Police bomb disposal teams need a tracked robot that goes up to a suspect object instead of an officer. It has to pass through doorways, climb stairs and cross wet, broken ground. At the object it must look closely, pick the thing up and carry it off, or fire a water disruptor at it. On paved sites the team wants to drive it without its tracks, so these must come off at the roadside. The operator works from a distance, over a 9 mm tether cable or by radio. If the power or the link fails, nothing may drop, roll away or fire.

| Need | Target or limit |
|---|---|
| Yearly volume | 30 |
| Width | 700 mm at most |
| Length of the undercarriage | 1,200 mm at most |
| Mass, ready to drive | 185 kg at most |
| Lift close in | 80 kg by its handle, up to 150 mm ahead of the undercarriage |
| Lift at full reach | 20 kg |
| Reach | floor ahead of the robot; 800 mm ahead of the undercarriage; 2,000 mm high |
| Grip | opens to 220 mm; holds round things up to 130 mm |
| Speed | 2.5 km/h |
| Stairs | 35 degrees |
| Steering | turns on the spot |
| Ground clearance | 75 mm |
| Standing water | 200 mm deep |
| Mixed work on one charge | 2 h |
| Disruptors (bought) | two; barrels 28 mm, stepped to 32 mm; 130 J of recoil each |
| Views | 128x zoom, driving, claw, aiming |
| Stop or lost link | drives braked, disruptors disarmed, cameras live |
| Tracks | off and on with hand tools |

The designer's answer:

**What the numbers ask for**

Three cases size the robot.

- Lifting 80 kg close in. I design for a tool point 700 mm ahead of the middle axle, which is 174 mm ahead of the tracks. The shoulder lies 343 mm behind that axle, so the load makes 785 N x 1.043 m = 820 N m. The arm adds about 250 N m.
- Climbing a 35 degree stair. At 165 kg this takes 165 x 9.81 x sin 35 = 930 N, or 465 N a side.
- Firing a disruptor. 130 J must go into a slender arm.

**Main choices**

| Question | Chosen | Rejected, and why |
|---|---|---|
| Drive with tracks on or off | Six driven tyres; the belt runs on them by friction | Toothed belt on a sprocket: with the belt off, the tyres would still need a drive of their own |
| Aiming the arm | Turn the chassis | Turret: its bearing would carry 1,070 N m of tilt, to repeat what the tracks already do |
| Shoulder and elbow | Rod actuators on levers | Gears at the pivot: 1,070 N m on a 60 mm gear radius puts 18 kN on the teeth |
| Reach | Two links and a 300 mm slide | No slide: about 620 mm ahead of the tracks, short of 800. A fixed arm 300 mm longer carries that length through every doorway |
| Recoil | Barrels slide 39 mm against dampers | Rigid clamp: 130 J over 2 mm of flex averages 65 kN |

**Undercarriage**

The axles stand 355.6 mm apart, which is 28 chain pitches. Each side has a 24 V, 500 W motor with a 30:1 gearbox and a spring brake. A 13:26 chain stage drives the rear axle, and two more chains link the axles. The wheels turn at 3,000 / 30 / 2 = 50 rpm, and on a 150 mm radius that is 2.8 km/h. The stair needs 465 N x 0.15 m = 70 N m a side against 75 rated and 150 peak, so rolling losses push a climb into the peak range.

Both chains on a rear axle pull it forward, so its bearings are roller bearings; the others are ball bearings.

Each belt carries 40 rubber cleats outside and 80 aluminium guides inside, which keep it on the tyres. It closes at a spring-steel splice with eight screws. Pumping up the tyres tensions it, and spare hole rows take up 10, 20 or 30 mm of wear. Wet grip between tyre and belt is estimated at 900 N a side.

**Hull**

A folded 6 mm tub with welded sides and walls holds the batteries ahead of the middle axle and the electronics at the rear. Both gearmotors stand on one plate that closes a hole in the floor. Once its screws are out, the two short chains are open and the motor leads are off their drivers, they swing out downward, while batteries and axles stay in. The lowest screw heads are 87 mm above the ground on tracks, and about 69 mm on bare tyres. Two labyrinth vents carry off charging gas; the lower one opens about 235 mm up, which sets the wading depth.

**Arm, joint by joint**

- **Shoulder:** 16 kN on a lever of 63 to 90 mm, at least 1,010 N m. To lift 80 kg off the floor at 700 mm, the lower arm stands 20 degrees up or more. The lever is then at least 73 mm: 1,160 N m against 1,070.
- **Torque tube, 65 x 10 mm:** the driver holds both big actuators to 15 A. That leaves the shoulder a peak of 1,270 N m against the 1,070 it needs, and gives 31 MPa of shear, or 53 MPa equivalent. With the elbow actuator at its limit too, its share of the torsion and the bending can bring this to about 75 MPa, against about 110 beside the welds; to be tested. The 20 A that the driver could give would make it about 100 MPa, too thin a margin.
- **Elbow:** 16 kN on at least 48 mm, 760 N m. With 80 kg at the floor it needs about 550.
- **Slide:** a 25 x 25 x 3 mm tube of tempered 42CrMo4. With 80 kg, level and fully out, it sees 785 N x 661 mm / 1,590 mm3 = about 330 MPa against 650. A self-locking screw gives 1.6 kN.
- **Wrist:** 6.5 kN on at least 29 mm, 186 N m; 80 kg at 176 mm needs 138. If the shoulder alone lowers the arm 4 degrees from the pose drawn, the wrist actuator strikes the nose, so the controller must open the elbow with it.
- **Roll and jaws:** a hollow worm drive of 20 N m turns the palm. A 3.2 kN screw pulls a crosshead that closes two fingers through links. Lips at the fingertips close behind a handle, so the 80 kg does not depend on friction.

The actuator driver lowers its current limit as the shoulder and elbow levers grow, to spare slide and torque tube when a load snags.

**Disruptor mount**

The damper force is about 4.5 kN. One barrel fires 57 mm to the side of the tool bar and 35 mm above its middle. In the 50 x 25 x 2.5 mm bar this gives 96 + 39 + 13 = about 150 MPa, and at most 220 MPa at the bolt holes if their welded sleeves carry nothing, against 355. Two bolts keep the mount from turning.

**Materials and processes at 30 a year**

Thirty robots do not pay for dies, so most pieces are cut, folded, sawn or machined. Only the cleats, 2,400 a year, earn a mould.

| Pieces | Material | Process |
|---|---|---|
| Tub, walls, lids, camera box | aluminium 5052 | laser, folding; tub and camera tray welded |
| Shoulder brackets, lower arm | aluminium 6061 | laser and sawing; arm welded, then reamed in line |
| Actuator foot, palm, wrist lug, recoil collars | aluminium 7075 | milled |
| Upper arm | steel S355 | laser and sawing, welded |
| Axles, wrist shaft | 42CrMo4 | turned |
| Fingers, crank | 42CrMo4 | laser, reamed |
| Crosshead | phosphor bronze | milled |
| Slide's nose block | acetal | milled |
| Motor cover, slip ring driver | PA12 | powder printed |
| Cleats | rubber | moulded |

Wheels, gearmotors, actuators, bearings, chains, cameras, radio, drivers and dampers are bought.

**Power, stop and cables**

Two 12 V, 35 Ah batteries hold 840 Wh. The stop button or a lost link opens a contactor, whose auxiliary contact disables the three motor drivers, so the spring brakes close. The other arm drives hold by self-locking screws, worms or a load brake. The disruptors' supply passes the same contactor, the stop button and an arming key. The cameras have their own rail. Radio and 9 mm tether are both fitted; the working distance is to be agreed with the team and tested.

Cables run in the open along the arm, with free loops at shoulder, elbow and slide. They are parted by plugs where they leave the hull, the junction box or the camera box.

**Assembly and service**

Axle units are built on the bench and bolted into the coated hull. The long chains, electrics and brackets follow, then the motors from below with their short chains, the lids, wheels and tracks. The lower arm is pinned in next, then the upper arm with slide and claw, the camera head, the disruptors and the cables. To take a track off, let the tyres down and undo the splice.

**Check against the brief**

| Target | Verdict |
|---|---|
| Volume | met: no piece needs costly tooling; not costed |
| Width, length | met: 630 and 1,051 mm over the tracks |
| Mass | met: about 165 kg added link by link; that is 21 kg over the 144 kg first allowed in the specification |
| 80 kg close in | met by calculation up to 174 mm ahead. Hull and wheels hold 117 kg x 0.356 m = 42 kg m about the front axle against 28. At 150 mm the shoulder needs 1,050 N m against 1,160, or 1,270 at the driver's limit; 250 of that is the arm's estimated share, so the arm must be weighed |
| 20 kg at full reach | met: 20 kg x 1.08 m = 22 kg m about the front axle against 42, with the arm's own centre near that axle. The shoulder needs 350 N m, and about as much again for the arm, against 1,010. Against tipping I allow about 25 kg |
| Reach | met: floor, 910 mm ahead, 2,240 mm high |
| Grip | opening met, 248 mm; holding 130 mm round to be tested |
| Speed | met: 2.8 km/h |
| Stairs | motor torque under the 150 N m peak, but over the 75 rated once losses are added; the motors' heat over a whole climb has to be worked out, grip and balance to be tested |
| Turning on the spot | to be tested: estimated 100 N m a side, over rated and under peak |
| Clearance | met on tracks, 87 mm unladen; the tyres' sag may take 12 mm of that and is to be measured; missed with the tracks off, about 69 mm. The tyres need at least 6 mm more radius, plus their sag under load; that costs a longer belt and more motor torque on stairs, and the deck hatch, which slides out just above the left track, will then come out only with that track off. Taller tyres also lift the arm, and how it then gets down to the floor with its wrist actuator clear of the nose has to be worked out first |
| Standing water | to be tested: vents clear, seals unproven |
| 2 h | to be tested: 840 Wh / 270 W = 3.1 h nominal, about 2 h at the two-thirds that lead gives. Cold or age takes it lower, so a larger battery must be looked into |
| Disruptors | fit met; damping to be tested |
| Views | met: four cameras |
| Stop | met by the circuit; to be tested |
| Tracks off | hand tools suffice; time to be tested |

Some weak spots stay open. Straight fingers splay on wide things, so flat sides are held by friction alone and a 200 mm can is not held; swivelling pads should be drawn, and the team asked which wide objects it must carry. Long spells of turning on the spot will heat the motors, so the track drivers need a time limit above rated torque, or the motors must grow.

The model that follows doesn't have the taller tyres. They hold up only driving without tracks.

design.py (build123d, millimetres) builds the pieces and their assembly, and ends with product, the parts list, where each made piece names the folder of its shop programs. Its other words: bodies: what moves as one, the first standing still; joins: how the copies of a body hold; joints: a tree, each at 0 in the pose drawn; stops: copies that meet at the end of a range; loops: pins that close a linkage; couples: gears, screws, belts and cables; rolls: how it runs on the floor; cables: drawn only; order: each copy with the way it comes from, and how far; show: about six seconds of the product at work; along: threaded on before the wire is fixed; yearly: how many are made in a year; spec: the ratings, loads, sizes and flows of such a product; drives: what moves each axis; tools: tool points with their payload; tolerances: datums, sizes and fits that matter, by piece. Part 1 of 6:

FILE: design.py
"""Six-wheeled bomb disposal robot with removable tracks, a two-link arm, a sliding claw, a camera head and a disruptor mount."""

import collections
import functools
import math

from build123d import *


# Pieces are drawn with X forward (or along their link), Y up and Z to the robot's right; ROBOT turns that to face -y.
FORE, AFT, UP, DOWN, RIGHT, LEFT = (1, 0, 0), (-1, 0, 0), (0, 1, 0), (0, -1, 0), (0, 0, 1), (0, 0, -1)
SIDES = (1, -1)  # right, left
PITCH = {3: 0.5, 4: 0.7, 5: 0.8, 6: 1, 8: 1.25, 10: 1.5, 12: 1.75, 16: 2}  # ISO 261 coarse threads
CLEAR = {3: 3.4, 4: 4.5, 5: 5.5, 6: 6.6, 8: 9, 10: 11}  # ISO 273 medium holes
SHOULDER_SCREWS = {8: (11, 13, 5.5, 4), 10: (13, 16, 7, 5), 12: (16, 18, 8, 6)}  # ISO 7379: thread's length, head's diameter and height, key
WASHER_T = {5: 1.2, 6: 1.6, 8: 2, 10: 2.5}  # ISO 7093
LEAD_IN, DOWEL_PRESS, BUSH_PRESS, SEAL_PRESS = 0.5, 0.02, 0.04, 0.2
EDGE_BREAK, STRIP_BREAK = 0.3, 0.2  # on cut edges that a hand meets: large plates get it in their programs, small pieces are tumbled
GASKET_T = 0.5  # fibre gaskets close every opening of the tub

# Tracks and wheels
TYRE_R, TYRE_W, TYRE_LUGS, LUG_H = 150, 100, 15, 9
TYRE_SWELL = 2  # pumped up, a free tyre is so much larger than its track allows, which tensions the track to about 600 N
BEAD_R, RIM_R, RIM_W, RIM_T = 76, 84, 68, 2.5
TRACK_Z, TRACK_W = 254, 122
GUIDE_T, GUIDE_W, GUIDE_SPAN, GUIDE_H = 6, 20, (3, 58), 35  # guides inside the belt
BELT_T, CLEAT_T, CLEAT_W, CLEATS = 5, 9, 26, 40
TRACK_SCREW_PITCH, TRACK_HEAD = 29, (13, 3)
TRACK_PIN_D, TRACK_PIN_L, TRACK_THREAD = 8, 10, 5  # the screw's shoulder seats on the guide, and so sets the rubber's squeeze to 1
TRACK_SCREWS = [(k - 1.5) * TRACK_SCREW_PITCH for k in range(4)]
BELT_R = TYRE_R + GUIDE_T
AXLE_H = BELT_R + BELT_T + CLEAT_T
CHAIN_PITCH, ROLLER_D, CHAIN_PLATE, CHAIN_INNER, CHAIN_W = 12.7, 8.51, 11.8, 7.75, 15  # ISO 606 08B-1
WHEEL_TEETH, WHEEL_LINKS, WHEEL_RUN = 19, 76, 28  # one link more than a taut chain needs; its tensioner takes that up
AXLE_PITCH = WHEEL_RUN * CHAIN_PITCH
AXLES = {"rear": -AXLE_PITCH, "middle": 0, "front": AXLE_PITCH}
CLEAT_PITCH = (4 * AXLE_PITCH + 2 * math.pi * (BELT_R + BELT_T / 2)) / CLEATS
SPLICE_X, SPLICE_T, SPLICE_TAIL, TAKE_UP = CLEAT_PITCH / 2, 0.5, 12, (0, 10, 20, 30)  # the track opens at its splice, whose spare holes take up set and wear

# Hull
TAIL, STEP, BROW, NOSE = -450, -133, 207, 440
FLOOR, SEAM, NOSE_TOP, DECK, REAR_TOP = 100, 218, 247, 339, 399
TUB_HALF, HULL_HALF, HULL_T, TUB_BEND, WALL_T = 168, 170, 6, 9, 5
TUB_IN, SIDE_IN, FLOOR_TOP = TUB_HALF - HULL_T, HULL_HALF - HULL_T, FLOOR + HULL_T
SLOPE = math.degrees(math.atan2(DECK - NOSE_TOP, NOSE - BROW))
SLOPE_L = math.hypot(DECK - NOSE_TOP, NOSE - BROW)
SEAL_W, SEAL_FREE = 4, 3  # the foam strip before the lids press it to SEAL_T
LID_T, HATCH_T, SEAL_T, SKIRT, LID_PLAY, LID_HOLE = 2, 3, 2, 24, 1, 5
LID_SCREWS, LID_EDGE = (-156, 0, 156), 5.5  # across the hull, and from a lid's end
BEAM_X, BEAM_W, BEAM_H = -5, 84, 30  # deck beam under the actuator's foot
LEDGE_W, LEDGE_H, LEDGE_SCREW = 18, 12, 7.5  # bars under the lids and the shelf
NOSE_LEDGE = ((NOSE - WALL_T - BROW) * (NOSE - BROW) + (DECK - NOSE_TOP) ** 2) / SLOPE_L  # along the slope, to where the ledge meets the nose plate
REAR_RIM, REAR_OPENING, REAR_LID_HALF, REAR_LIP = REAR_TOP - SEAL_T, 131, 147, 12
REAR_LID_SCREWS = [(x, 141) for x in (-434, -290, -149)]
STEP_BOTTOM = 280
STEP_SOCKETS, TAIL_SOCKETS, HULL_SOCKET_Y = (-140, -102, -57, -19, 124), (134, -134), 366
STOP_BUTTON, ISOLATOR, ARMING_KEY = (366, 0), (346, 54), (368, 100)  # high on the tail, away from the tracks
ISOLATOR_D, ISOLATOR_DEEP, ISOLATOR_FLANGE, ISOLATOR_SCREWS, ISOLATOR_STUDS = 42, 52, 5, 28, 13
TETHER_SOCKET, CHARGE_SOCKET = (324, 100), (318, 0)  # on the tail
AIR_INLET, AIR_OUTLET, HULL_VENT_D = (255, 0), (367, 62), 32  # low on the tail and high on the step wall, they carry off the batteries' charging gas
FUSES_AT, FUSES, FUSE_SCREWS = (350, -70), (50, 74, 38), (22, 43)  # the fuse block's cover opens from outside; its height, width and depth
SIDE_SCREWS = [(x, y) for x in (-213, -191) for y in (351, 368)] + [(x, 307) for x in (-161, -83, 56, 215)]  # they close tapped points for accessories
LASHING_RING = (-225, 256)
STUB_AERIAL = (205, -145)  # along the nose lid, across
DRAIN_X = -420

# Axle units and chains
AXLE_D, AXLE_IN, SPACER_L, SPACER_D, BEARING_D, BEARING_W = 25, 90, 28, 32, 52, 15  # bearings 6205; NUP205 on the rear axles
TOOTH_W, BIG_TEETH, MOTOR_TEETH, MOTOR_LINKS = 7.2, 26, 13, 54
ROW_IN, ROW_OUT = AXLE_IN + SPACER_L - TOOTH_W / 2, AXLE_IN + 2 * SPACER_L - TOOTH_W / 2
BEARING_IN = AXLE_IN + 3 * SPACER_L
BEARING_OUT = BEARING_IN + BEARING_W + SPACER_L
COLLAR_Z, HUB_Z, HUB_END, AXLE_END = BEARING_OUT + BEARING_W, 245, 274, 298
HOUSING_END, HOUSING_D, HOUSING_FLANGE_D, HOUSING_FLANGE_T, HOUSING_PCD, SPIGOT_D = 243.5, 64, 94, 14, 78, 60
CIRCLIP_Z, SEAL_Z = COLLAR_Z + 0.2, 236
HUB_D, HUB_T, HUB_BOSS_D, WHEEL_PCD, HUB_HOLE_D, HUB_HOLE_PCD = 112, 15, 44, 90, 24, 76
INNER_KEY, HUB_KEY = (AXLE_IN + SPACER_L + 1, 50), (HUB_Z + 14, 25)  # middle and length of keys DIN 6885 8 x 7
MOTOR_Z, GEARBOX_L, GEARBOX_W, MOTOR_RISE, MOTOR_D, MOTOR_FEET = 49, 104, 80, 58, 96, (35, 28)
MOTOR_SLOT = 8  # the gearboxes slide to tension their chains
BELLY_X, BELLY_HALF, BELLY_LAP, BELLY_SCREW, BELLY_SWING = (-280, -76), 127, 22, 12, 45  # the floor's opening, through which both motors swing out on their plate
TENSIONER_D, TENSIONER_L, TENSIONER_X, TENSIONER_SLOT = 36, 51, 75, 24  # the slot takes up 2 % of wear
STUD_D, STUD_FLANGE_D, STUD_FLANGE = 18, 66, 4
STUD_L = STUD_FLANGE + TENSIONER_L + 0.5
BATTERY, BATTERY_X = (131, 160, 197), 195  # size U1: length, height, width; the face between the two
TRAY_L, TRAY_T, STRAP_W, STRAP_FOOT, BATTERY_PAD = 220, 2, 40, 26, (4, 6)  # the foam pad as pressed and free
BATTERY_POSTS, POST_H = (-35, 78), 8
STRAP_SCREWS = [BATTERY_X + s * (BATTERY[0] + 17) for s in SIDES]

# Electrics
SHELF_Y, SHELF_T, SHELF_HALF, SHELF_SCREWS = STEP_BOTTOM + LEDGE_H, 4, REAR_OPENING - 1.5, (-65, 65)
SHELF_LEDGES = (TAIL + WALL_T + LEDGE_W / 2, STEP - WALL_T - LEDGE_W / 2)
MODULES = {"Track driver": (100, 36, 72), "Actuator driver": (90, 26, 70), "Converter": (74, 30, 54), "Video switch": (64, 22, 50), "Video transmitter": (80, 22, 44), "Contactor": (70, 58, 44), "Payload switch": (70, 24, 34)}
SHELF_MODULES = [("Track driver", -205, 92), ("Track driver", -205, -92), ("Actuator driver", -205, 0), ("Converter", -305, 100), ("Video switch", -385, 100), ("Contactor", -330, 38), ("Payload switch", -340, -111)]
SHELF_HOLE, SHELF_HOLE_D = (-271, 10), 30  # the batteries' leads come up between the motors, clear of the chains
BOARD, BOARD_T, BOARD_HOLES, STANDOFF = (110, 80), 1.6, (102, 72), 8
SHELF_BOARD = (-340, -50)
PLUGS = {"supply": [(-49, -25), (14, 4)], "motor": [(20 * k - 26, -33) for k in range(4)], "sensor": [(16 * k - 38, 34) for k in range(4)], "bus": [(49, -13), (49, 2)],
         "output": [(27, 34), (39, 34)], "camera": [(-37, 11)] + [(15 * k - 20, 22) for k in range(3)]}  # first pins on the node board, as its layout counts

# Rails, shoulder brackets and what they carry
RAIL_Z, RAIL_D, RAIL_PLAY, RAIL_ENDS, RAIL_Y, RAIL_FALL = 285, 20, 0.5, (-468, 368), 407, 2.6
POST_T, POST_W, POST_X, REAR_ARM_X = 20, 18, 196, -428
POST_BOLTS, REAR_ARM_BOLTS, POST_FOOT, REAR_ARM_FOOT = (-160, -120), (-76, -48), -174, -90  # below the rail
BRACKET_T, BRACKET_X, BRACKET_Y = 15, (TAIL + WALL_T, -305), (310, 598)
BRACKET_IN = SIDE_IN - BRACKET_T
BRACKET_LEG = (-406, 230)  # its back edge and its end, inside the hull; the faces of the joint are left bare
BRACKET_SCREWS = [(x, y) for x in (-390, -322) for y in (246, 328, 378)]
BRACKET_DOWELS, BRACKET_DOWEL = [(-356, 246), (-356, 372)], (16, 26)  # for 15 kN at the pivot, the right bracket's share of the actuator's peak
BRACKET_WINDOW, BRACKET_WINDOW_D = (-356, 294), 48
BRACKET_FITTINGS = [(-402, 492), (-402, 548)]  # the radio on the right, the horn on the left
TETHER_CLAMP, TETHER_D, CLAMP_H, CLAMP_SCREWS = (-335, 577), 9, 22, 12
MAST_X, SPRING_H, MAST_D, MAST_L, MAST_EYE = -420, 85, 12, 180, 44
HORN, HORN_R = (-300, 432, -220), 54
RADIO, RADIO_AT = (84, 110, 32), (-404, 525, 178)

# Lower arm
SHOULDER, SHOULDER_ANGLE, SHOULDER_RANGE, LOWER_L = (-343, 461), 32, (-20, 70), 521
PIVOT_D, PIVOT_PLAY, BUSH_D, BUSH_FLANGE = 20, 0.05, 23, 1.5  # flanged bushes ISO 3547 20 x 23
PIN_R = (PIVOT_D - PIVOT_PLAY) / 2
ARM_IN, ARM_T, ARM_TOP, TOP_PLATE_X, TOP_PLATE_T = 126.5, 20, 78, (135, 260), 5
ARM_OUT = ARM_IN + ARM_T
TORQUE_TUBE_D, TORQUE_TUBE_WALL, SHOULDER_R = 65, 10, 40  # 53 MPa at the shoulder's peak, in metal that the welds have softened to 110
LUG_T, FORK, LEVER_PIN, ELBOW_ANCHOR = 10, 29.8, (88, 18), (0, 78)  # each actuator has its own pin and lugs
ANCHOR_T = 15  # the anchor lugs are thicker, as their hollow lies beside the weld
SHOULDER_ACTUATOR_Z, FORK_OUT = 62, FORK / 2 + LUG_T
FOOT_PIN, FOOT_SCREWS, FOOT, FOOT_SLOT = (40, 380), (15, 36), (50, 12, 96), 15
ROD_D, ROD_TUBE_D, ROD_EYE_R, ROD_EYE_W, ROD_PIN_D = 25, 40, 13, 29, 12  # closed, each actuator is about 200 longer than its stroke
ROD_CASE, ROD_NOSE, ROD_MOTOR, ROD_MOTOR_D, ROD_MOTOR_L = (30, 88), 32, 52, 56, 120
BUNDLE_CLIP, ARM_CLIPS = (70, 0), [(200, -12), (455, -12)]  # inside the left arm plate
BOX, BOX_X, BOX_WALL, BOX_LID_T = (120, 52, 188), 198, 2.5, 4
BOX_SCREWS, BOX_LID_SCREWS, BOX_SOCKET_Y, BOX_EARTH = (40, 75), (53, 87), 32, (-19, 33)
BOX_SOCKETS = {"power in": (-1, -60), "video in": (-1, -20), "slide": (-1, 62), "sight": (1, -68), "head": (1, -38), "cameras": (1, -8), "wrist": (1, 22), "claw": (1, 60)}  # end of the box, across
WELD_PLAY = 0.3

# Harness connectors: M12 to IEC 61076-2, and M23 where its contacts are too few or too small
Connector = collections.namedtuple("Connector", "thread neck across inside out coupling plug_d plug_l")
M12, M23 = Connector(16, 10, 19, 9, 16, 12, 18, 30), Connector(25, 12, 30, 12, 24, 23, 27, 55)
SOCKET_FLAT, SOCKET_PLAY = 0.75, 0.15  # a flat on the neck keeps a socket from turning in its wall
CONNECTORS = {"Cable": M12, "Motor": M12, "Payload": M12, "Power": M23, "Claw": M23}
PORT_KINDS = collections.defaultdict(lambda: "Cable", {"shoulder": "Power", "elbow": "Power", "power": "Power", "power in": "Power", "claw": "Claw", "wrist": "Motor", "slide": "Motor", "payload": "Payload"})
STEP_PORTS, TAIL_PORTS = dict(zip(("payload", "elbow", "power", "video", "shoulder"), STEP_SOCKETS)), dict(zip(("radio", "horn"), TAIL_SOCKETS))

# Upper arm
UPPER_ANGLE, ELBOW_RANGE = 50, (-44, 66)  # the angle counts below level
ELBOW_TUBE_D, ELBOW_PLAY = 32, 1
ELBOW_HALF = ARM_IN - BUSH_FLANGE - ELBOW_PLAY / 2
ELBOW_PIN_END, ELBOW_COLLAR, MOUNT_X, MOUNT_SCREWS = 196.5, 14, (-45, 22), 15
MOUNT_W = ELBOW_PIN_END - ARM_OUT - ELBOW_COLLAR - ELBOW_PLAY
CHEEK_IN, CHEEK_T, CHEEK_L, CHEEK_TOP = 72, 6, 275, 100
CHEEK_OUT = CHEEK_IN + CHEEK_T
CROSS_TUBE, CROSS_TUBES, CROSS_Y = 30, (170, 255), 70
DECK_Y = CROSS_Y - CROSS_TUBE / 2
ELBOW_LEVER = (146, -42)
CLAW_Y, CLAW_Z, CLAW_TUBE_D, CLAW_TUBE_X = 96, 118, 38, (-100, 565)
STAY_Y, STAY_Z, STAY_D, STAY_X = 45, 98, 30, (0, 575)
BRIDGE_T, BRIDGES, BLOCK, BLOCK_SCREWS = 12, (10, 250), 48, 17
NOSE_BRIDGE_X, NOSE_BLOCK_T, MOTOR_FLANGE_T = CLAW_TUBE_X[1] - BRIDGE_T, 20, 8
TOOL_BAR, TOOL_BAR_WALL, TOOL_BAR_R, TOOL_BAR_X, TOOL_Y, PIVOT_SLEEVE_D = 25, 2.5, 4, (5, 732), 88, 16
TOOL_BAR_DEEP = 50
TOOL_BAR_DROP = (TOOL_BAR_DEEP - TOOL_BAR) / 2
TOOL_Z = -CHEEK_OUT - TOOL_BAR / 2
RING_SCREWS, RING, RING_T = [(80, 151), (104, 151)], (92, 178), 8
STAY_TIES, BAR_TIES, MOTOR_TIE, TIE_W, TIE_T = (150, 320, 450), (300, 430, 540), -90, 4.8, 1.2
DRIVE_CAMERA_Z, ELBOW_SET_SCREWS = 38, 55
SLIDE_GEARBOX, SLIDE_MOTOR_AT = (64, 62, 46), (-146, 118)

# Slide and wrist
EXTENSION_RANGE, SLIDE, SLIDE_WALL, SLIDE_X, SLIDE_PLAY = (-5, 295), 25, 3, (95, 730), 0.3
SCREW_D, SCREW_LEAD, NUT_L, NUT_PLAY = 12, 3, 30, 0.7  # lead screw Tr12 x 3
NUT_SCREWS, HEAD_SCREWS, HEAD_PIN_D, LUG_PIN_D = (8, 22), (694, 718), 8, 10
WRIST_X, CLAW_ANGLE, WRIST_RANGE = 775, 29, (-86, 34)
WRIST_D, WRIST_BUSH_D = 25, 28  # flanged bushes ISO 3547 25 x 28
HEAD_Z, HEAD_R, HEAD_SPIGOT = (-10.8, 20.3), 19, 48  # the eye's faces, from the slide's axis
CRANK, CRANK_T, CRANK_ANGLE, SQUARE = 60, 12, -78, 18
CRANK_Z = CLAW_Z + HEAD_Z[1] + BUSH_FLANGE + 0.2
WRIST_LUG_X = CLAW_TUBE_X[1] + NOSE_BLOCK_T - EXTENSION_RANGE[0]  # it meets the nose block when the slide is in
WRIST_LUG_L, WRIST_LUG_HALF, WRIST_LEG = 36, 20, 12
WRIST_ANCHOR, WRIST_ACTUATOR_Z = (WRIST_LUG_X + WRIST_LUG_L / 2, 42), CRANK_Z + CRANK_T / 2  # the actuator swings on trunnions, and its tail lies beside the stay
TRUNNION_W, TRUNNION_PIN, WRIST_TAIL, WRIST_CASE_L, WRIST_MOTOR, WRIST_MOTOR_D = 46, (12, 6), 160, 45, 40, 44
WRIST_ROD_D, WRIST_TUBE_D, CLEVIS_W, CLEVIS_L, CLEVIS_SLOT = 18, 30, 25, 44, 37
WRIST_FLANGE_D, WRIST_FLANGE_T, WRIST_SCREWS, WRIST_DOWELS = 58, 6, (13, 18), 20  # two dowels carry the wrist's torque
WRIST_FLANGE_Z = CLAW_Z - SLIDE / 2 - WRIST_FLANGE_T

# Claw
ROLL_L, ROLL_W, ROLL_BORE, ROLL_SHAFT_D, PALM_X = 48, 56, 37, 42, 30  # hollow worm drive; its shaft has a needle bearing at each end
GRIPPER_Z = WRIST_FLANGE_Z - ROLL_W / 2
COVER_D, COVER_END = 47, -132
PALM_BACK, PALM_END, PALM_HALF, PALM_T, PALM_SLOT = 39, 104, 54, 40, 26
PALM_SCREWS, JAW_MOTOR_SCREWS = (8, 20.5), 9.9
JAW_MOTOR_D, JAW_MOTOR_END, JAW_SCREW_D, JAW_LEAD = 36, -87, 10, 2
FINGER_PIVOT, FINGER_L, FINGER_T, FINGER_BLADE, PAD = (92, 43.5), 106, 15, 8, (44, 3)
FINGER_CRANK, FINGER_CRANK_ANGLE, JAW_RANGE = 27, 16, (-15, 63)
FINGER_LIP = (7, 10)  # a lip at the tip: its root, and its height over the pad
LINK_L, LINK_T, LINK_PIN_D, CROSSHEAD_PIN, CROSSHEAD_L = 24, 4, 6, 17, 20
WAY_W, WAY_SPAN = 10, 34  # two bare keyways in the palm guide the crosshead, so that a load on one finger cannot bend the screw

# Camera head
PAN_X, PEDESTAL, PEDESTAL_T, PAN_SCREWS, TILT_Y, TILT_ANGLE = 10, 94, 5, 38, 150, 7
CLINCH = {3: (4.2, 6.3, 1.5), 4: (5.4, 7.9, 2), 6: (8.7, 11, 4)}  # clinch nuts: hole, body, height
PAN_Y, PAN_RANGE, TILT_RANGE = DECK_Y + PEDESTAL_T, (-170, 170), (-40, 80)
HEAD_X, HEAD_Y, HEAD_HALF, CHIN, HEAD_T = (-145, 155), (40, 132), 77, (97, 96), 2
COVER_PLAY = 0.3  # on each side of the tray, for the folds and the powder coats
HEAD_IN = HEAD_HALF - 2 * HEAD_T - COVER_PLAY
YOKE_SCREWS, COVER_SCREWS, COVER_SCREW_Y = (17, 24), (-105, -25, 55), 55
HEAD_BOARD_X, TRANSMITTER_X, HEAD_SOCKET, HEAD_VENT = -84, 62, (85, 55), (70, 56)  # the sockets stand beside the board, clear of its plugs
ZOOM, ZOOM_AT, LAMP_D, LAMP_AT, WHIP_X = (74, 56, 66), (100, 26), 62, (128, -42), -46
WHIP_L, WHIP_LEAN, ROOF_SCREWS = 600, 17, [(70, -30), (70, -56)]

# Disruptor mount
TOOL_HOLE, TOOL_BOLTS = 10.5, (-12, 12)  # two bolts, so that the recoil cannot turn the mount
TOOL_PIVOT, RED_DISC_D, RED_DISC_T, TOOL_CLAMP, TOOL_CLAMP_LOW = 698, 62, 19, (45, 90, 46), -40
BARREL_D, BARREL_RISE, BARREL_SPREAD, BARREL_X = 28, 23, 57, (-98, 160)
MUZZLE_D, BREECH_L, BREECH_THREAD = 32, 48, (27, 20)
BARREL_BUSH_D, BARREL_BUSH_L = 32, 20  # plain bushes ISO 3547 28 x 32
DAMPER_D, DAMPER_L, DAMPER_ROD_D, DAMPER_Y, DAMPER_X = 25, 125, 8, -21, TOOL_CLAMP[0] / 2 + 4  # under the barrel
RECOIL = 39  # a barrel slides back so far against its damper: about 130 J, at 4.5 kN; the damper's spring brings it home
BUFFER_D, BUFFER_L = 35, -TOOL_CLAMP[0] / 2 - BARREL_X[0] - BREECH_L  # between breech cap and clamp; it stops the returning barrel (2 J) within 3.5
COLLAR_X, COLLAR_T, COLLAR_R, COLLAR_SCREW = DAMPER_X + RECOIL, 20, 22, 50  # its screw leans so many degrees outward
GUIDE_PIN, GUIDE_PIN_D, GUIDE_PIN_L, GUIDE_PIN_HOLE = (44, 47), 8, 70, 8.5
SIGHT_POST, SIGHT_POST_L, SIGHT_T, SIGHT_SCREWS = (-16, 37.5), 50, 15, 18
SIGHT_X = TOOL_CLAMP[0] / 2 + SIGHT_POST_L


def towards(angle, length):
    return length * math.cos(math.radians(angle)), length * math.sin(math.radians(angle))


def pitch_radius(teeth):
    return CHAIN_PITCH / 2 / math.sin(math.pi / teeth)


def chain_centres(big, small, links):
    """The distance between two sprockets at which a chain of so many links is just taut."""
    centres = links * CHAIN_PITCH / 3
    for _ in range(20):
        a = math.asin((pitch_radius(big) - pitch_radius(small)) / centres)
        centres = (links - big * (0.5 + a / math.pi) - small * (0.5 - a / math.pi)) * CHAIN_PITCH / 2 / math.cos(a)
    return centres


def leaving_angles(circles):
    """Where a band that runs anticlockwise round circles (x, y, radius) leaves each; a negative radius is a hollow."""
    return [math.degrees(math.atan2(y1 - y0, x1 - x0) - math.acos((r0 - r1) / math.hypot(x1 - x0, y1 - y0))) for (x0, y0, r0), (x1, y1, r1) in zip(circles, circles[1:] + circles[:1])]


def rim(circle, angle):
    return Vector(*circle[:2]) + Vector(*towards(angle, circle[2]))


def wrap(circle, start, end):
    return (end - start) % 360 if circle[2] > 0 else -((start - end) % 360)


def chain_pins(circles):
    """Each pin of a chain round pitch circles, from where it meets the first; and its length in links."""
    angles, pins, links = leaving_angles(circles), [], 0
    for k, circle in enumerate(circles):
        step, a, b = 2 * math.degrees(math.asin(CHAIN_PITCH / 2 / circle[2])), rim(circle, angles[k]), rim(circles[(k + 1) % len(circles)], angles[k])
        bow, run = wrap(circle, angles[k - 1], angles[k]) / step, (b - a).length / CHAIN_PITCH
        while (s := len(pins) - links) < bow + run - 0.01:
            pins.append(rim(circle, angles[k - 1] + s * step) if s < bow else a + (b - a) * (s - bow) / run)
        links += bow + run
    return pins, links


def wheel_chain(rise):
    """From the middle axle, under a tensioner that stands so far above the axles, to the rear axle."""
    return [(0, 0, pitch_radius(WHEEL_TEETH)), (-TENSIONER_X, rise, -(TENSIONER_D + CHAIN_PLATE) / 2), (-AXLE_PITCH, 0, pitch_radius(WHEEL_TEETH))]


def tensioner_rise():
    """The height at which a new chain is just taut."""
    rise = TENSIONER_SLOT
    for _ in range(20):
        rise += (chain_pins(wheel_chain(rise))[1] - WHEEL_LINKS) * CHAIN_PITCH
    return rise


MOTOR_CENTRES = chain_centres(BIG_TEETH, MOTOR_TEETH, MOTOR_LINKS)
MOTOR_X = AXLES["rear"] + MOTOR_CENTRES
MOTOR_CHAIN, WHEEL_CHAIN = [(0, 0, pitch_radius(BIG_TEETH)), (MOTOR_CENTRES, 0, pitch_radius(MOTOR_TEETH))], wheel_chain(tensioner_rise())
TENSIONERS = [(s * TENSIONER_X, AXLE_H + WHEEL_CHAIN[1][1]) for s in SIDES]
FINGER_PIN = towards(90 + FINGER_CRANK_ANGLE, FINGER_CRANK)  # from the pivot, toward the claw's middle


def crosshead_x(opening):
    """Where the crosshead stands when each finger is so many degrees open."""
    along, inward = towards(90 + FINGER_CRANK_ANGLE - opening, FINGER_CRANK)
    return FINGER_PIVOT[0] + along - math.sqrt(LINK_L**2 - (FINGER_PIVOT[1] - inward - CROSSHEAD_PIN) ** 2)


JAW_SCREW_END = crosshead_x(JAW_RANGE[1]) + CROSSHEAD_L / 2  # a washer there stops the crosshead

# Frames of the links
ROBOT = Plane(origin=(0, 0, 0), x_dir=(0, -1, 0), z_dir=(-1, 0, 0)).location
ON_SLOPE = Pos(BROW, DECK) * Rot(0, 0, -SLOPE)
ON_RAIL = Pos(0, RAIL_Y) * Rot(0, 0, -RAIL_FALL)
LOWER = ROBOT * Pos(*SHOULDER) * Rot(0, 0, SHOULDER_ANGLE)
UPPER = LOWER * Pos(LOWER_L, 0) * Rot(0, 0, -SHOULDER_ANGLE - UPPER_ANGLE)
WRIST = UPPER * Pos(WRIST_X, CLAW_Y) * Rot(0, 0, UPPER_ANGLE - CLAW_ANGLE)
CLAW = WRIST * Pos(0, 0, GRIPPER_Z)
JAW = CLAW * Rot(-90, 0, 0)  # the plane in which the fingers swing
HEAD = UPPER * Pos(PAN_X, TILT_Y) * Rot(0, 0, -TILT_ANGLE)
TOOL = UPPER * Pos(TOOL_PIVOT, TOOL_Y, TOOL_Z)
JUNCTION = LOWER * Pos(BOX_X, ARM_TOP + TOP_PLATE_T)


def on(frame, point, way, x=None):
    """A place at a point of a frame, with its Z along way."""
    return frame * Plane(origin=point, z_dir=way, x_dir=x).location


def spot(frame, x=0, y=0, z=0):
    return [round(v, 3) for v in (frame * Pos(x, y, z)).position]


def heading(frame, way):
    return [round(v, 6) for v in (frame * Pos(*way)).position - frame.position]


def between(frame, a, b, z):
    """The place of a bar in a frame's plane, from the point a toward the point b, and its length."""
    a, b = [(frame.inverse() * p).position for p in (a, b)]
    return frame * Pos(a.X, a.Y, z) * Rot(0, 0, math.degrees(math.atan2(b.Y - a.Y, b.X - a.X))), math.hypot(b.X - a.X, b.Y - a.Y)


def actuator_ends(frame, anchor, link, pin, z, turns):
    """Place, present length, shortest and longest length, and least lever of an actuator while its link turns through its range."""
    ends = [between(frame, frame * Pos(*anchor), link * Rot(0, 0, a) * Pos(*pin), z) for a in (0, *turns)]
    return *ends[0], ends[1][1], ends[2][1], min(abs((place.inverse() * link).position.Y) for place, _ in ends)


def stroke(ends):
    """An actuator's stroke between its end switches, which lie evenly beyond both ends of the joint's range."""
    return 5 * math.ceil((ends[3] - ends[2] + 1) / 5)


SHOULDER_ACTUATOR = actuator_ends(ROBOT, FOOT_PIN, LOWER, LEVER_PIN, SHOULDER_ACTUATOR_Z, SHOULDER_RANGE)
ELBOW_ACTUATOR = actuator_ends(LOWER, ELBOW_ANCHOR, UPPER, ELBOW_LEVER, 0, ELBOW_RANGE)
WRIST_ACTUATOR = actuator_ends(UPPER, WRIST_ANCHOR, WRIST, towards(CRANK_ANGLE, CRANK), WRIST_ACTUATOR_Z, WRIST_RANGE)
SHOULDER_CLOSED, ELBOW_CLOSED, WRIST_CLOSED = [round((ends[2] + ends[3] - stroke(ends)) / 2) for ends in (SHOULDER_ACTUATOR, ELBOW_ACTUATOR, WRIST_ACTUATOR)]


# Sketches and holes that many pieces share


def outline(points, plane=Plane.XY):
    """A face through corners (x, y) or (x, y, radius)."""
    with BuildSketch(plane) as sketch:
        with BuildLine():
            ends = []
            for before, corner, after in zip(points[-1:] + points[:-1], points, points[1:] + points[:1]):
                p, radius = Vector(*corner[:2]), corner[2] if len(corner) > 2 else 0
                a, b = (Vector(*before[:2]) - p).normalized(), (Vector(*after[:2]) - p).normalized()
                half = math.radians(a.get_angle(b)) / 2
                ends.append((p + a * radius / math.tan(half), p + b * radius / math.tan(half)))
                if radius:
                    ThreePointArc(ends[-1][0], p + (a + b).normalized() * radius * (1 / math.sin(half) - 1), ends[-1][1])
            for (_, a), (b, _) in zip(ends, ends[1:] + ends[:1]):
                if (a - b).length > 1e-6:
                    Line(a, b)
        make_face()
    return sketch.sketch


def around(circles, plane=Plane.XY):
    """A face whose edge runs anticlockwise round circles (x, y, radius); a negative radius is a hollow."""
    angles = leaving_angles(circles)
    with BuildSketch(plane) as sketch:
        with BuildLine():
            for k, circle in enumerate(circles):
                start, end = angles[k - 1], angles[k]
                ThreePointArc(rim(circle, start), rim(circle, start + wrap(circle, start, end) / 2), rim(circle, end))
                Line(rim(circle, end), rim(circles[(k + 1) % len(circles)], end))
        make_face()
    return sketch.sketch


def folded(path, t, radius, plane=Plane.XY):
    """The section of a folded sheet: its outside follows path, turning left, and the metal lies to the left."""
    ways = [(Vector(*b) - Vector(*a)).normalized() for a, b in zip(path, path[1:])]
    near, far = [], []
    for k, point in enumerate(path):
        a, b = ways[max(k - 1, 0)], ways[min(k, len(ways) - 1)]
        inward = Vector(-a.Y - b.Y, a.X + b.X) * t / (1 + a.dot(b))
        turn = a.cross(b).Z
        radii = (0, 0) if abs(turn) < 1e-9 else (radius + t, radius) if turn > 0 else (radius, radius + t)
        near.append((*point, radii[0]))
        far.append((point[0] + inward.X, point[1] + inward.Y, radii[1]))
    return outline(near + far[::-1], plane)


def turned(points):
    """Half a section (radius, z) to revolve about Z."""
    return outline(points, Plane.XZ)


def rod(start, way, d, length, mode=Mode.ADD):
    with Locations(Plane(origin=start, z_dir=way)):
        Cylinder(d / 2, length, align=(Align.CENTER, Align.CENTER, Align.MIN), mode=mode)


def block(x, y, z, mode=Mode.ADD):
    with Locations((min(x), min(y), min(z))):
        Box(abs(x[1] - x[0]), abs(y[1] - y[0]), abs(z[1] - z[0]), align=Align.MIN, mode=mode)


def drill(points, way, d, depth, mouth=0):
    """Holes from points along way; mouth is the diameter of a 90 degree countersink or lead-in."""
    with Locations(*[Plane(origin=p, z_dir=way) for p in points]):
        Cylinder(d / 2, depth, align=(Align.CENTER, Align.CENTER, Align.MIN), mode=Mode.SUBTRACT)
        if mouth:
            Cone(mouth / 2, d / 2, (mouth - d) / 2, align=(Align.CENTER, Align.CENTER, Align.MIN), mode=Mode.SUBTRACT)


def seat(point, d, low, high):
    """A hole along Z for a pin or a bush, with a lead-in at both ends."""
    for z, way in ((low, RIGHT), (high, LEFT)):
        drill([(*point, z)], way, d, high - low, d + 2 * LEAD_IN)


def tap(points, way, m, depth):
    """Blind threads, with the core hole three pitches deeper."""
    drill(points, way, m, depth)
    drill(points, way, round(m - PITCH[m] + 0.01, 1), depth + 3 * PITCH[m])


def socket_hole(name, point, way, depth):
    """The hole for a port's socket, with its flat on top."""
    r = CONNECTORS[PORT_KINDS[name]].thread / 2 + SOCKET_PLAY
    with BuildSketch(Plane(origin=point, z_dir=way, x_dir=UP)) as hole:
        Circle(r)
        with Locations((2 * r - SOCKET_FLAT, 0)):
            Rectangle(2 * r, 2 * r, mode=Mode.SUBTRACT)
    extrude(hole.sketch, depth, dir=way, mode=Mode.SUBTRACT)


def corners(a, b):
    return [(i * a, j * b) for i in SIDES for j in SIDES]


def circle_of(pcd, start=45):
    return [towards(start + 90 * k, pcd / 2) for k in range(4)]


def module_screws(name):
    """Two screws on a diagonal of a module's base, as (x, z) from its middle."""
    length, _, width = MODULES[name]
    return [(s * (length / 2 - 5), s * (width / 2 - 6)) for s in SIDES]


def shelf_screws():
    return [(x + a, z + b) for name, x, z in SHELF_MODULES for a, b in module_screws(name)]


def transmitter_screws():
    return [(TRANSMITTER_X + b, -a) for a, b in module_screws("Video transmitter")]


def board_holes(x, z):
    return [(x + a, z + b) for a, b in corners(BOARD_HOLES[0] / 2, BOARD_HOLES[1] / 2)]


def in_frame(frame, x, y):
    point = (frame * Pos(x, y)).position
    return point.X, point.Y


def beam_lid_x(end):
    """The screws of the hatch (-1) and of the front lid (1), either side of the actuator's foot."""
    return BEAM_X + end * (FOOT[0] / 2 + LID_PLAY + LID_EDGE)


def lid_screws(*places):
    return [(x, z) for x in places for z in LID_SCREWS]


def rear_lid_screws():
    return [(x, s * z) for x, z in REAR_LID_SCREWS for s in SIDES]


def shelf_mounts():
    return [(x, z) for x in SHELF_LEDGES for z in SHELF_SCREWS]


def post_bolts():
    return [in_frame(ON_RAIL, POST_X, y) for y in POST_BOLTS]


def rear_arm_bolts():
    return [in_frame(ON_RAIL, REAR_ARM_X, y) for y in REAR_ARM_BOLTS]


def motor_feet():
    return [(MOTOR_X + a, s * MOTOR_Z + b) for s in SIDES for a, b in corners(*MOTOR_FEET)]


def belly(grow, radius, y):
    """The floor's opening, or what laps over it, at a height."""
    (back, front), half = BELLY_X, BELLY_HALF + grow
    return outline([(back - grow, -half, radius), (front + grow, -half, radius), (front + grow, half, radius), (back - grow, half, radius)], Plane.XZ.offset(-y))


def belly_screws():
    back, front, half = BELLY_X[0] - BELLY_SCREW, BELLY_X[1] + BELLY_SCREW, BELLY_HALF + BELLY_SCREW
    return [(back + (front - back) * i / 3, half * (2 * j / 3 - 1)) for i in range(4) for j in range(4) if {i, j} & {0, 3}]


def isolator_screws():
    return [(ISOLATOR[0] + s * ISOLATOR_SCREWS, ISOLATOR[1]) for s in SIDES]


def foot_screws():
    return [(BEAM_X + a, SHOULDER_ACTUATOR_Z + b) for a, b in corners(*FOOT_SCREWS)]


def foot_dowels():
    return [(BEAM_X, SHOULDER_ACTUATOR_Z + s * FOOT_SCREWS[1]) for s in SIDES]


def fuse_screws():
    return [(FUSES_AT[0] + a, FUSES_AT[1] + b) for a, b in corners(*FUSE_SCREWS)]


def tether_screws():
    return [(TETHER_CLAMP[0], TETHER_CLAMP[1] + s * CLAMP_SCREWS) for s in SIDES]


def cleat_places():
    """Each cleat's place on the belt's inside, Z outward, evenly spaced along the belt's middle from the front."""
    radius = BELT_R + BELT_T / 2
    bow, run = math.pi * radius, 2 * AXLE_PITCH
    places = []
    for k in range(CLEATS):
        half, s = divmod(k * CLEAT_PITCH + bow / 2, bow + run)
        angle, back = (-90 + 180 * s / bow, 0) if s < bow else (90, s - bow)
        places.append(Rot(0, 0, 180 * half) * Pos(AXLE_PITCH - back, 0) * Rot(0, 0, angle) * Plane(origin=(BELT_R, 0, 0), z_dir=FORE, x_dir=RIGHT).location)
    return places


# Hull


def make_hull_tub():
    with BuildPart() as tub:
        extrude(folded([(SEAM, TUB_HALF), (FLOOR, TUB_HALF), (FLOOR, -TUB_HALF), (SEAM, -TUB_HALF)], HULL_T, TUB_BEND, Plane.YZ.offset(TAIL)), NOSE - TAIL, dir=FORE)
        with BuildSketch():
            with Locations(*[(x, AXLE_H) for x in AXLES.values()]):
                Circle(SPIGOT_D / 2 + 0.2)
            with Locations(*[(x, y + 2 - TENSIONER_SLOT / 2) for x, y in TENSIONERS]):
                SlotCenterToCenter(TENSIONER_SLOT, CLEAR[10], rotation=90)
        extrude(amount=TUB_HALF, both=True, mode=Mode.SUBTRACT)
        drill([(x + a, AXLE_H + b, TUB_HALF) for x in AXLES.values() for a, b in circle_of(HOUSING_PCD)], LEFT, CLEAR[8], 2 * TUB_HALF)
        extrude(belly(0, 6, FLOOR), HULL_T, dir=UP, mode=Mode.SUBTRACT)
        drill([(x, FLOOR, z) for x, z in belly_screws()], UP, CLINCH[6][0], HULL_T)
        drill([(x, FLOOR, 0) for x in STRAP_SCREWS], UP, 6, HULL_T)
        drill([(DRAIN_X, FLOOR, 0)], UP, 12, HULL_T)  # M12 x 1.5
    return tub.part


def belly_sheet(thickness):
    with BuildPart() as sheet:
        extrude(belly(BELLY_LAP, 10, 0), thickness, dir=UP)
        with BuildSketch(Plane.XZ):
            with Locations(*motor_feet()):
                SlotCenterToCenter(MOTOR_SLOT, CLEAR[8])
        extrude(amount=-thickness, mode=Mode.SUBTRACT)
        drill([(x, 0, z) for x, z in belly_screws()], UP, CLEAR[6] + 0.4, thickness)
    return sheet.part


def make_motor_plate():
    return belly_sheet(HULL_T)


def make_motor_gasket():
    """It seals the plate against the floor, and the slots against the gearboxes' feet."""
    return belly_sheet(GASKET_T)


def make_hull_side():
    with BuildPart() as side:
        extrude(outline([(TAIL, SEAM), (NOSE, SEAM), (NOSE, NOSE_TOP), (BROW, DECK), (STEP, DECK), (STEP, REAR_TOP, 3), (TAIL, REAR_TOP, 3)]), HULL_T, dir=RIGHT)
        drill(BRACKET_SCREWS, RIGHT, CLEAR[10], HULL_T)
        drill(BRACKET_DOWELS, RIGHT, BRACKET_DOWEL[0], HULL_T)
        drill(post_bolts() + rear_arm_bolts() + [LASHING_RING], RIGHT, CLEAR[8], HULL_T)
        drill(SIDE_SCREWS, RIGHT, 4, HULL_T)
    return side.part


def end_wall(top):
    """The inside of the hull, seen along it, up to top."""
    half = [(FLOOR_TOP, TUB_IN, TUB_BEND), (SEAM, TUB_IN), (SEAM, SIDE_IN), (top, SIDE_IN)]
    return outline(half + [(p[0], -p[1], *p[2:]) for p in half[::-1]], Plane.YZ)


def make_nose_plate():
    with BuildPart() as plate:
        extrude(end_wall(NOSE_TOP), WALL_T, dir=FORE)
    return plate.part


def make_tail_plate():
    with BuildPart() as plate:
        extrude(end_wall(REAR_RIM), WALL_T, dir=FORE)
        with BuildSketch(Plane.YZ):
            with Locations(FUSES_AT):
                RectangleRounded(FUSES[0] + 1, FUSES[1] + 1, 3)
        extrude(amount=WALL_T, mode=Mode.SUBTRACT)
        drill([(0, *p) for p in fuse_screws()], FORE, 4, WALL_T)
        drill([(0, *p) for p in (STOP_BUTTON, ARMING_KEY)], FORE, 22.3, WALL_T)  # IEC 60947-5-1 panel holes
        drill([(0, *ISOLATOR)], FORE, ISOLATOR_D + 1, WALL_T)
        drill([(0, *p) for p in isolator_screws()], FORE, 5, WALL_T)
        drill([(0, *TETHER_SOCKET)], FORE, 20, WALL_T)  # M20 x 1.5
        drill([(0, *CHARGE_SOCKET)], FORE, 24, WALL_T)  # M24 x 1.5
        for name, z in TAIL_PORTS.items():
            socket_hole(name, (0, HULL_SOCKET_Y, z), FORE, WALL_T)
        drill([(0, *AIR_INLET)], FORE, HULL_VENT_D, WALL_T)  # M32 x 1.5
    return plate.part


def make_step_wall():
    with BuildPart() as wall:
        block((0, WALL_T), (STEP_BOTTOM, REAR_RIM), (-SIDE_IN, SIDE_IN))
        for name, z in STEP_PORTS.items():
            socket_hole(name, (0, HULL_SOCKET_Y, z), FORE, WALL_T)
        drill([(0, *AIR_OUTLET)], FORE, HULL_VENT_D, WALL_T)  # M32 x 1.5
    return wall.part


def make_deck_beam():
    with BuildPart() as beam:
        Box(BEAM_W, BEAM_H, 2 * SIDE_IN)
        tap([(x - BEAM_X, BEAM_H / 2, z) for x, z in foot_screws()], DOWN, 10, 20)
        drill([(0, BEAM_H / 2, z) for _, z in foot_dowels()], DOWN, 8, 15, 8 + 2 * LEAD_IN)
        tap([(x - BEAM_X, BEAM_H / 2, z) for x, z in lid_screws(beam_lid_x(-1), beam_lid_x(1))], DOWN, 4, 8)
    return beam.part


def make_lid_ledge():
    with BuildPart() as ledge:
        block((0, LEDGE_W), (-LEDGE_H, 0), (-SIDE_IN, SIDE_IN))
        tap([(x, 0, z) for x, z in lid_screws(LEDGE_SCREW)], DOWN, 4, 8)
    return ledge.part


def make_shelf_ledge():
    with BuildPart() as ledge:
        block((-LEDGE_W / 2, LEDGE_W / 2), (-LEDGE_H, 0), (-SIDE_IN, SIDE_IN))
        drill([(0, 0, z) for z in SHELF_SCREWS], DOWN, 5, LEDGE_H)
    return ledge.part


def make_rear_ledge():
    # The gap round the shoulder bracket is filled with sealant, which is left out
    back, front, notch, edge = TAIL + WALL_T, STEP - WALL_T, BRACKET_X[1] + LID_PLAY, BRACKET_IN - LID_PLAY
    with BuildPart() as ledge:
        extrude(outline([(back, REAR_OPENING), (front, REAR_OPENING), (front, SIDE_IN), (notch, SIDE_IN), (notch, edge, 1), (back, edge)]), WALL_T / 2, both=True)
        drill([(*p, WALL_T / 2) for p in REAR_LID_SCREWS], LEFT, 4, WALL_T)
    return ledge.part


def make_deck_lid():
    """A flat hatch over the chains' tensioners; it slides out sideways under the plugs."""
    with BuildPart() as lid:
        block((STEP + LEDGE_SCREW - LID_EDGE, beam_lid_x(-1) + LID_EDGE), (0, HATCH_T), (-HULL_HALF, HULL_HALF))
        fillet(lid.edges().filter_by(Axis.Y), 3)
        drill([(x, 0, z) for x, z in lid_screws(STEP + LEDGE_SCREW, beam_lid_x(-1))], UP, LID_HOLE, HATCH_T)
    return lid.part


def make_front_lid():
    """Over the batteries and the nose; its skirts and lip stiffen it and shed the rain."""
    top, half, start, slope = SEAL_T + LID_T, HULL_HALF + LID_PLAY + LID_T, beam_lid_x(1) - LID_EDGE, math.radians(SLOPE)
    corner = in_frame(ON_SLOPE, SLOPE_L + (LID_T + LID_PLAY - top * math.sin(slope)) / math.cos(slope), top)
    skirts = folded([(top - SKIRT, -half), (top, -half), (top, half), (top - SKIRT, half)], LID_T, LID_T, Plane.YZ)
    with BuildPart() as lid:
        extrude(folded([(corner[0], corner[1] - 18), corner, (BROW + top * math.tan(slope / 2), DECK + top), (start, DECK + top)], LID_T, LID_T), half - 2 * LID_T, both=True)
        extrude(Pos(start + 6, DECK) * skirts, BROW - start - 14, dir=FORE)
        extrude(ON_SLOPE * Pos(10, 0) * skirts, SLOPE_L - 16, dir=towards(-SLOPE, 1))
        drill([(x, DECK + SEAL_T, z) for x, z in lid_screws(beam_lid_x(1))], UP, LID_HOLE, LID_T)
        drill([spot(ON_SLOPE, x, 0, z) for x, z in lid_screws(NOSE_LEDGE - LEDGE_SCREW)], heading(ON_SLOPE, UP), LID_HOLE, 2 * top)
        drill([spot(ON_SLOPE, STUB_AERIAL[0], 0, STUB_AERIAL[1])], heading(ON_SLOPE, UP), CLEAR[6], 2 * top)
    return lid.part


def make_rear_lid():
    """Lifted off its seal, it slides out backward between the shoulder brackets."""
    front, back, top = STEP + LID_PLAY + LID_T, TAIL - LID_PLAY - LID_T, REAR_TOP + LID_T
    with BuildPart() as lid:
        extrude(folded([(front, top - REAR_LIP), (front, top), (back, top), (back, top - REAR_LIP)], LID_T, LID_T), REAR_LID_HALF, both=True)
        drill([(x, top, z) for x, z in rear_lid_screws()], DOWN, LID_HOLE, LID_T)
    return lid.part


def make_shelf():
    with BuildPart() as shelf:
        block((TAIL + WALL_T + 2, STEP - WALL_T - 2), (SHELF_Y, SHELF_Y + SHELF_T), (-SHELF_HALF, SHELF_HALF))
        fillet(shelf.edges().filter_by(Axis.Y), 3)
        drill([(x, SHELF_Y, z) for x, z in shelf_mounts()], UP, CLEAR[5] + 0.5, SHELF_T)
        drill([(SHELF_HOLE[0], SHELF_Y, SHELF_HOLE[1])], UP, SHELF_HOLE_D, SHELF_T)
        drill([(x, SHELF_Y, z) for x, z in shelf_screws()], UP, 4, SHELF_T)
        drill([(x, SHELF_Y, z) for x, z in board_holes(*SHELF_BOARD)], UP, 3, SHELF_T)
    return shelf.part


def make_battery_tray():
    half, length = BATTERY[2] / 2 + TRAY_T + 0.2, BATTERY[0] + STRAP_FOOT
    with BuildPart() as tray:
        extrude(folded([(25, half), (0, half), (0, -half), (25, -half)], TRAY_T, TRAY_T, Plane.YZ), TRAY_L / 2, both=True)
        block((-length, length), (0, TRAY_T), (-STRAP_W / 2, STRAP_W / 2))
        drill([(x - BATTERY_X, 0, 0) for x in STRAP_SCREWS], UP, CLEAR[6] + 0.4, TRAY_T)
    return tray.part

def make_battery_strap():
    leg, top, end = BATTERY[0] + TRAY_T + 0.2, BATTERY[1] + BATTERY_PAD[0] + TRAY_T, BATTERY[0] + STRAP_FOOT
    with BuildPart() as strap:
        extrude(folded([(end, TRAY_T), (leg, TRAY_T), (leg, top), (-leg, top), (-leg, TRAY_T), (-end, TRAY_T)], TRAY_T, TRAY_T), STRAP_W / 2, both=True)
        drill([(x - BATTERY_X, 0, 0) for x in STRAP_SCREWS], UP, CLEAR[6] + 0.4, TRAY_T)
    return strap.part


def make_actuator_foot():
    """It leans forward over the front lid, which slides out from under it."""
    length, base, width = FOOT
    half, x, y, eye = length / 2, FOOT_PIN[0] - BEAM_X, FOOT_PIN[1] - DECK, 15
    with BuildPart() as foot:
        extrude(outline([(-half, 0), (half, 0), (half, 9, 11), (x + eye, y - 12, 12), (x + eye, y + eye, eye), (x - eye - 4, y + eye, 10), (10, 23, 11), (-half, base + 4)]), width / 2, both=True)
        for s in SIDES:
            block((-length, 2 * length), (base, y + eye), (s * FORK_OUT, s * width), Mode.SUBTRACT)
        block((0, 2 * length), (y - FOOT_SLOT, y + eye), (-FORK / 2, FORK / 2), Mode.SUBTRACT)
        seat((x, y), ROD_PIN_D, -FORK_OUT, FORK_OUT)
        drill([(a, base, b) for a, b in corners(*FOOT_SCREWS)], DOWN, CLEAR[10], base)
        drill([(0, base, s * FOOT_SCREWS[1]) for s in SIDES], DOWN, 8 - DOWEL_PRESS, base)
    return foot.part


def make_shoulder_bracket():
    (back, front), (bottom, top), (heel, end) = BRACKET_X, BRACKET_Y, BRACKET_LEG
    with BuildPart() as bracket:
        extrude(outline([(back, bottom, 3), (heel, bottom, 10), (heel, end, 10), (front, end, 10), (front, top, 6), (back, top, 6)]), BRACKET_T, dir=RIGHT)
        drill([BRACKET_WINDOW], RIGHT, BRACKET_WINDOW_D, BRACKET_T)
        seat(SHOULDER, PIVOT_D, 0, BRACKET_T)
        drill(BRACKET_SCREWS, RIGHT, 10, BRACKET_T)
        drill(BRACKET_DOWELS, RIGHT, BRACKET_DOWEL[0] - DOWEL_PRESS, BRACKET_T)
        drill(rear_arm_bolts(), RIGHT, 8, BRACKET_T)
        drill(BRACKET_FITTINGS, RIGHT, 5, BRACKET_T)
        drill(tether_screws(), RIGHT, 6, BRACKET_T)
        tap([(MAST_X, top, BRACKET_T / 2)], DOWN, 8, 18)
    return bracket.part


def rail_support(foot, bolts):
    """An L that stands on the hull's side and holds the rail in its eye; X outward from the rail, Y up."""
    wall = HULL_HALF - RAIL_Z
    with BuildPart() as support:
        extrude(around([(wall + 2, foot + 2, 2), (wall + POST_W - 2, foot + 2, 2), (wall + POST_W + 8, -19, -8), (-24, -19, -8), (0, 0, 16), (-24, 17, -8), (wall + 4, 5, 4)]), POST_T / 2, both=True)
        block((wall, wall + LID_PLAY + LID_T + 0.5), (bolts[1] + 16, 20), (-POST_T, POST_T), Mode.SUBTRACT)  # room for the lid's skirt
        drill([(0, 0, POST_T / 2)], LEFT, RAIL_D + RAIL_PLAY, POST_T)
        drill([(16, 0, 0)], AFT, 6, 16)
        drill([(wall, y, 0) for y in bolts], FORE, CLEAR[8], POST_W)
    return support.part


def make_rail_post():
    return rail_support(POST_FOOT, POST_BOLTS)


def make_rail_arm():
    return rail_support(REAR_ARM_FOOT, REAR_ARM_BOLTS)


def round_tube(d, wall, start, end):
    with BuildPart() as tube:
        with BuildSketch(Plane.XY.offset(start)):
            Circle(d / 2)
            Circle(d / 2 - wall, mode=Mode.SUBTRACT)
        extrude(amount=end - start)
    return tube.part


def square_tube(size, wall, radius, start, end, drop=0):
    """Along X; with drop it is deeper than wide, and its middle lies so much lower."""
    with BuildPart() as tube:
        with BuildSketch(Plane.YZ.offset(start)):
            with Locations((-drop, 0)):
                RectangleRounded(size + 2 * drop, size, radius)
                RectangleRounded(size + 2 * drop - 2 * wall, size - 2 * wall, radius - wall, mode=Mode.SUBTRACT)
        extrude(amount=end - start)
    return tube.part


def make_rail():
    return round_tube(RAIL_D, 3, *RAIL_ENDS)


def make_mast():
    with BuildPart() as mast:
        rod((0, 0, 0), RIGHT, MAST_D, MAST_L)
        tap([(0, 0, 0)], RIGHT, 8, 18)
        tap([(0, 0, MAST_L)], LEFT, 5, 12)
    return mast.part


def make_mast_eye():
    with BuildPart() as eye:
        extrude(around([(0, 0, 8), (-30, 12.5, -8), (-MAST_EYE, 0, 9), (-30, -12.5, -8)]), 3, dir=RIGHT)
        drill([(0, 0)], RIGHT, CLEAR[5], 3)
        drill([(-MAST_EYE, 0)], RIGHT, 11, 3)
    return eye.part


# Running gear


def make_axle_housing():
    bore, groove, flange = BEARING_D / 2, 27.5, TUB_HALF + HOUSING_FLANGE_T  # groove for circlip DIN 472 52 x 2
    start, face = TUB_IN + 0.5, TUB_HALF + GASKET_T
    with BuildPart() as housing:
        revolve(turned([(22.5, start), (SPIGOT_D / 2 - LEAD_IN, start), (SPIGOT_D / 2, start + LEAD_IN), (SPIGOT_D / 2, face), (HOUSING_FLANGE_D / 2, face), (HOUSING_FLANGE_D / 2, flange - 1), (HOUSING_FLANGE_D / 2 - 1, flange),
                        (HOUSING_D / 2, flange, 1.5), (HOUSING_D / 2, HOUSING_END - 1), (HOUSING_D / 2 - 1, HOUSING_END), (bore + 1, HOUSING_END), (bore, HOUSING_END - 1),
                        (bore, CIRCLIP_Z + 2.15), (groove, CIRCLIP_Z + 2.15), (groove, CIRCLIP_Z), (bore, CIRCLIP_Z), (bore, BEARING_IN), (22.5, BEARING_IN)]), Axis.Z)
        drill([(*p, TUB_HALF) for p in circle_of(HOUSING_PCD)], RIGHT, 8, HOUSING_FLANGE_T)
    return housing.part


def make_axle_gasket():
    with BuildPart() as gasket:
        Cylinder(HOUSING_FLANGE_D / 2, GASKET_T, align=(Align.CENTER, Align.CENTER, Align.MIN))
        drill([(0, 0)], RIGHT, SPIGOT_D + 1, GASKET_T)
        drill(circle_of(HOUSING_PCD), RIGHT, CLEAR[8], GASKET_T)
    return gasket.part


def make_axle():
    r, collar, start, thread = AXLE_D / 2, SPACER_D / 2, AXLE_IN + 0.5, HUB_END - 1
    with BuildPart() as axle:
        revolve(turned([(0, start), (r - 1, start), (r, start + 1), (r, COLLAR_Z), (collar, COLLAR_Z), (collar, HUB_Z - 1), (collar - 1, HUB_Z), (r, HUB_Z), (r, thread - 1), (r - 1, thread),
                        (6.5, thread), (6.5, thread + 4), (8, thread + 4), (8, AXLE_END - 1.5), (6.5, AXLE_END), (0, AXLE_END)]), Axis.Z)
        tap([(0, 0, start)], RIGHT, 10, 22)
        for middle, length in (INNER_KEY, HUB_KEY):
            with BuildSketch(Plane(origin=(0, r - 4, middle), z_dir=UP, x_dir=RIGHT)):
                SlotOverall(length, 8)
            extrude(amount=4, mode=Mode.SUBTRACT)
    return axle.part


def make_axle_spacer():
    inner, outer = AXLE_D / 2 + 0.1, SPACER_D / 2
    with BuildPart() as spacer:
        revolve(turned([(inner + 0.7, 0), (outer, 0), (outer, SPACER_L), (inner + 0.7, SPACER_L), (inner, SPACER_L - 0.7), (inner, 0.7)]), Axis.Z)
    return spacer.part
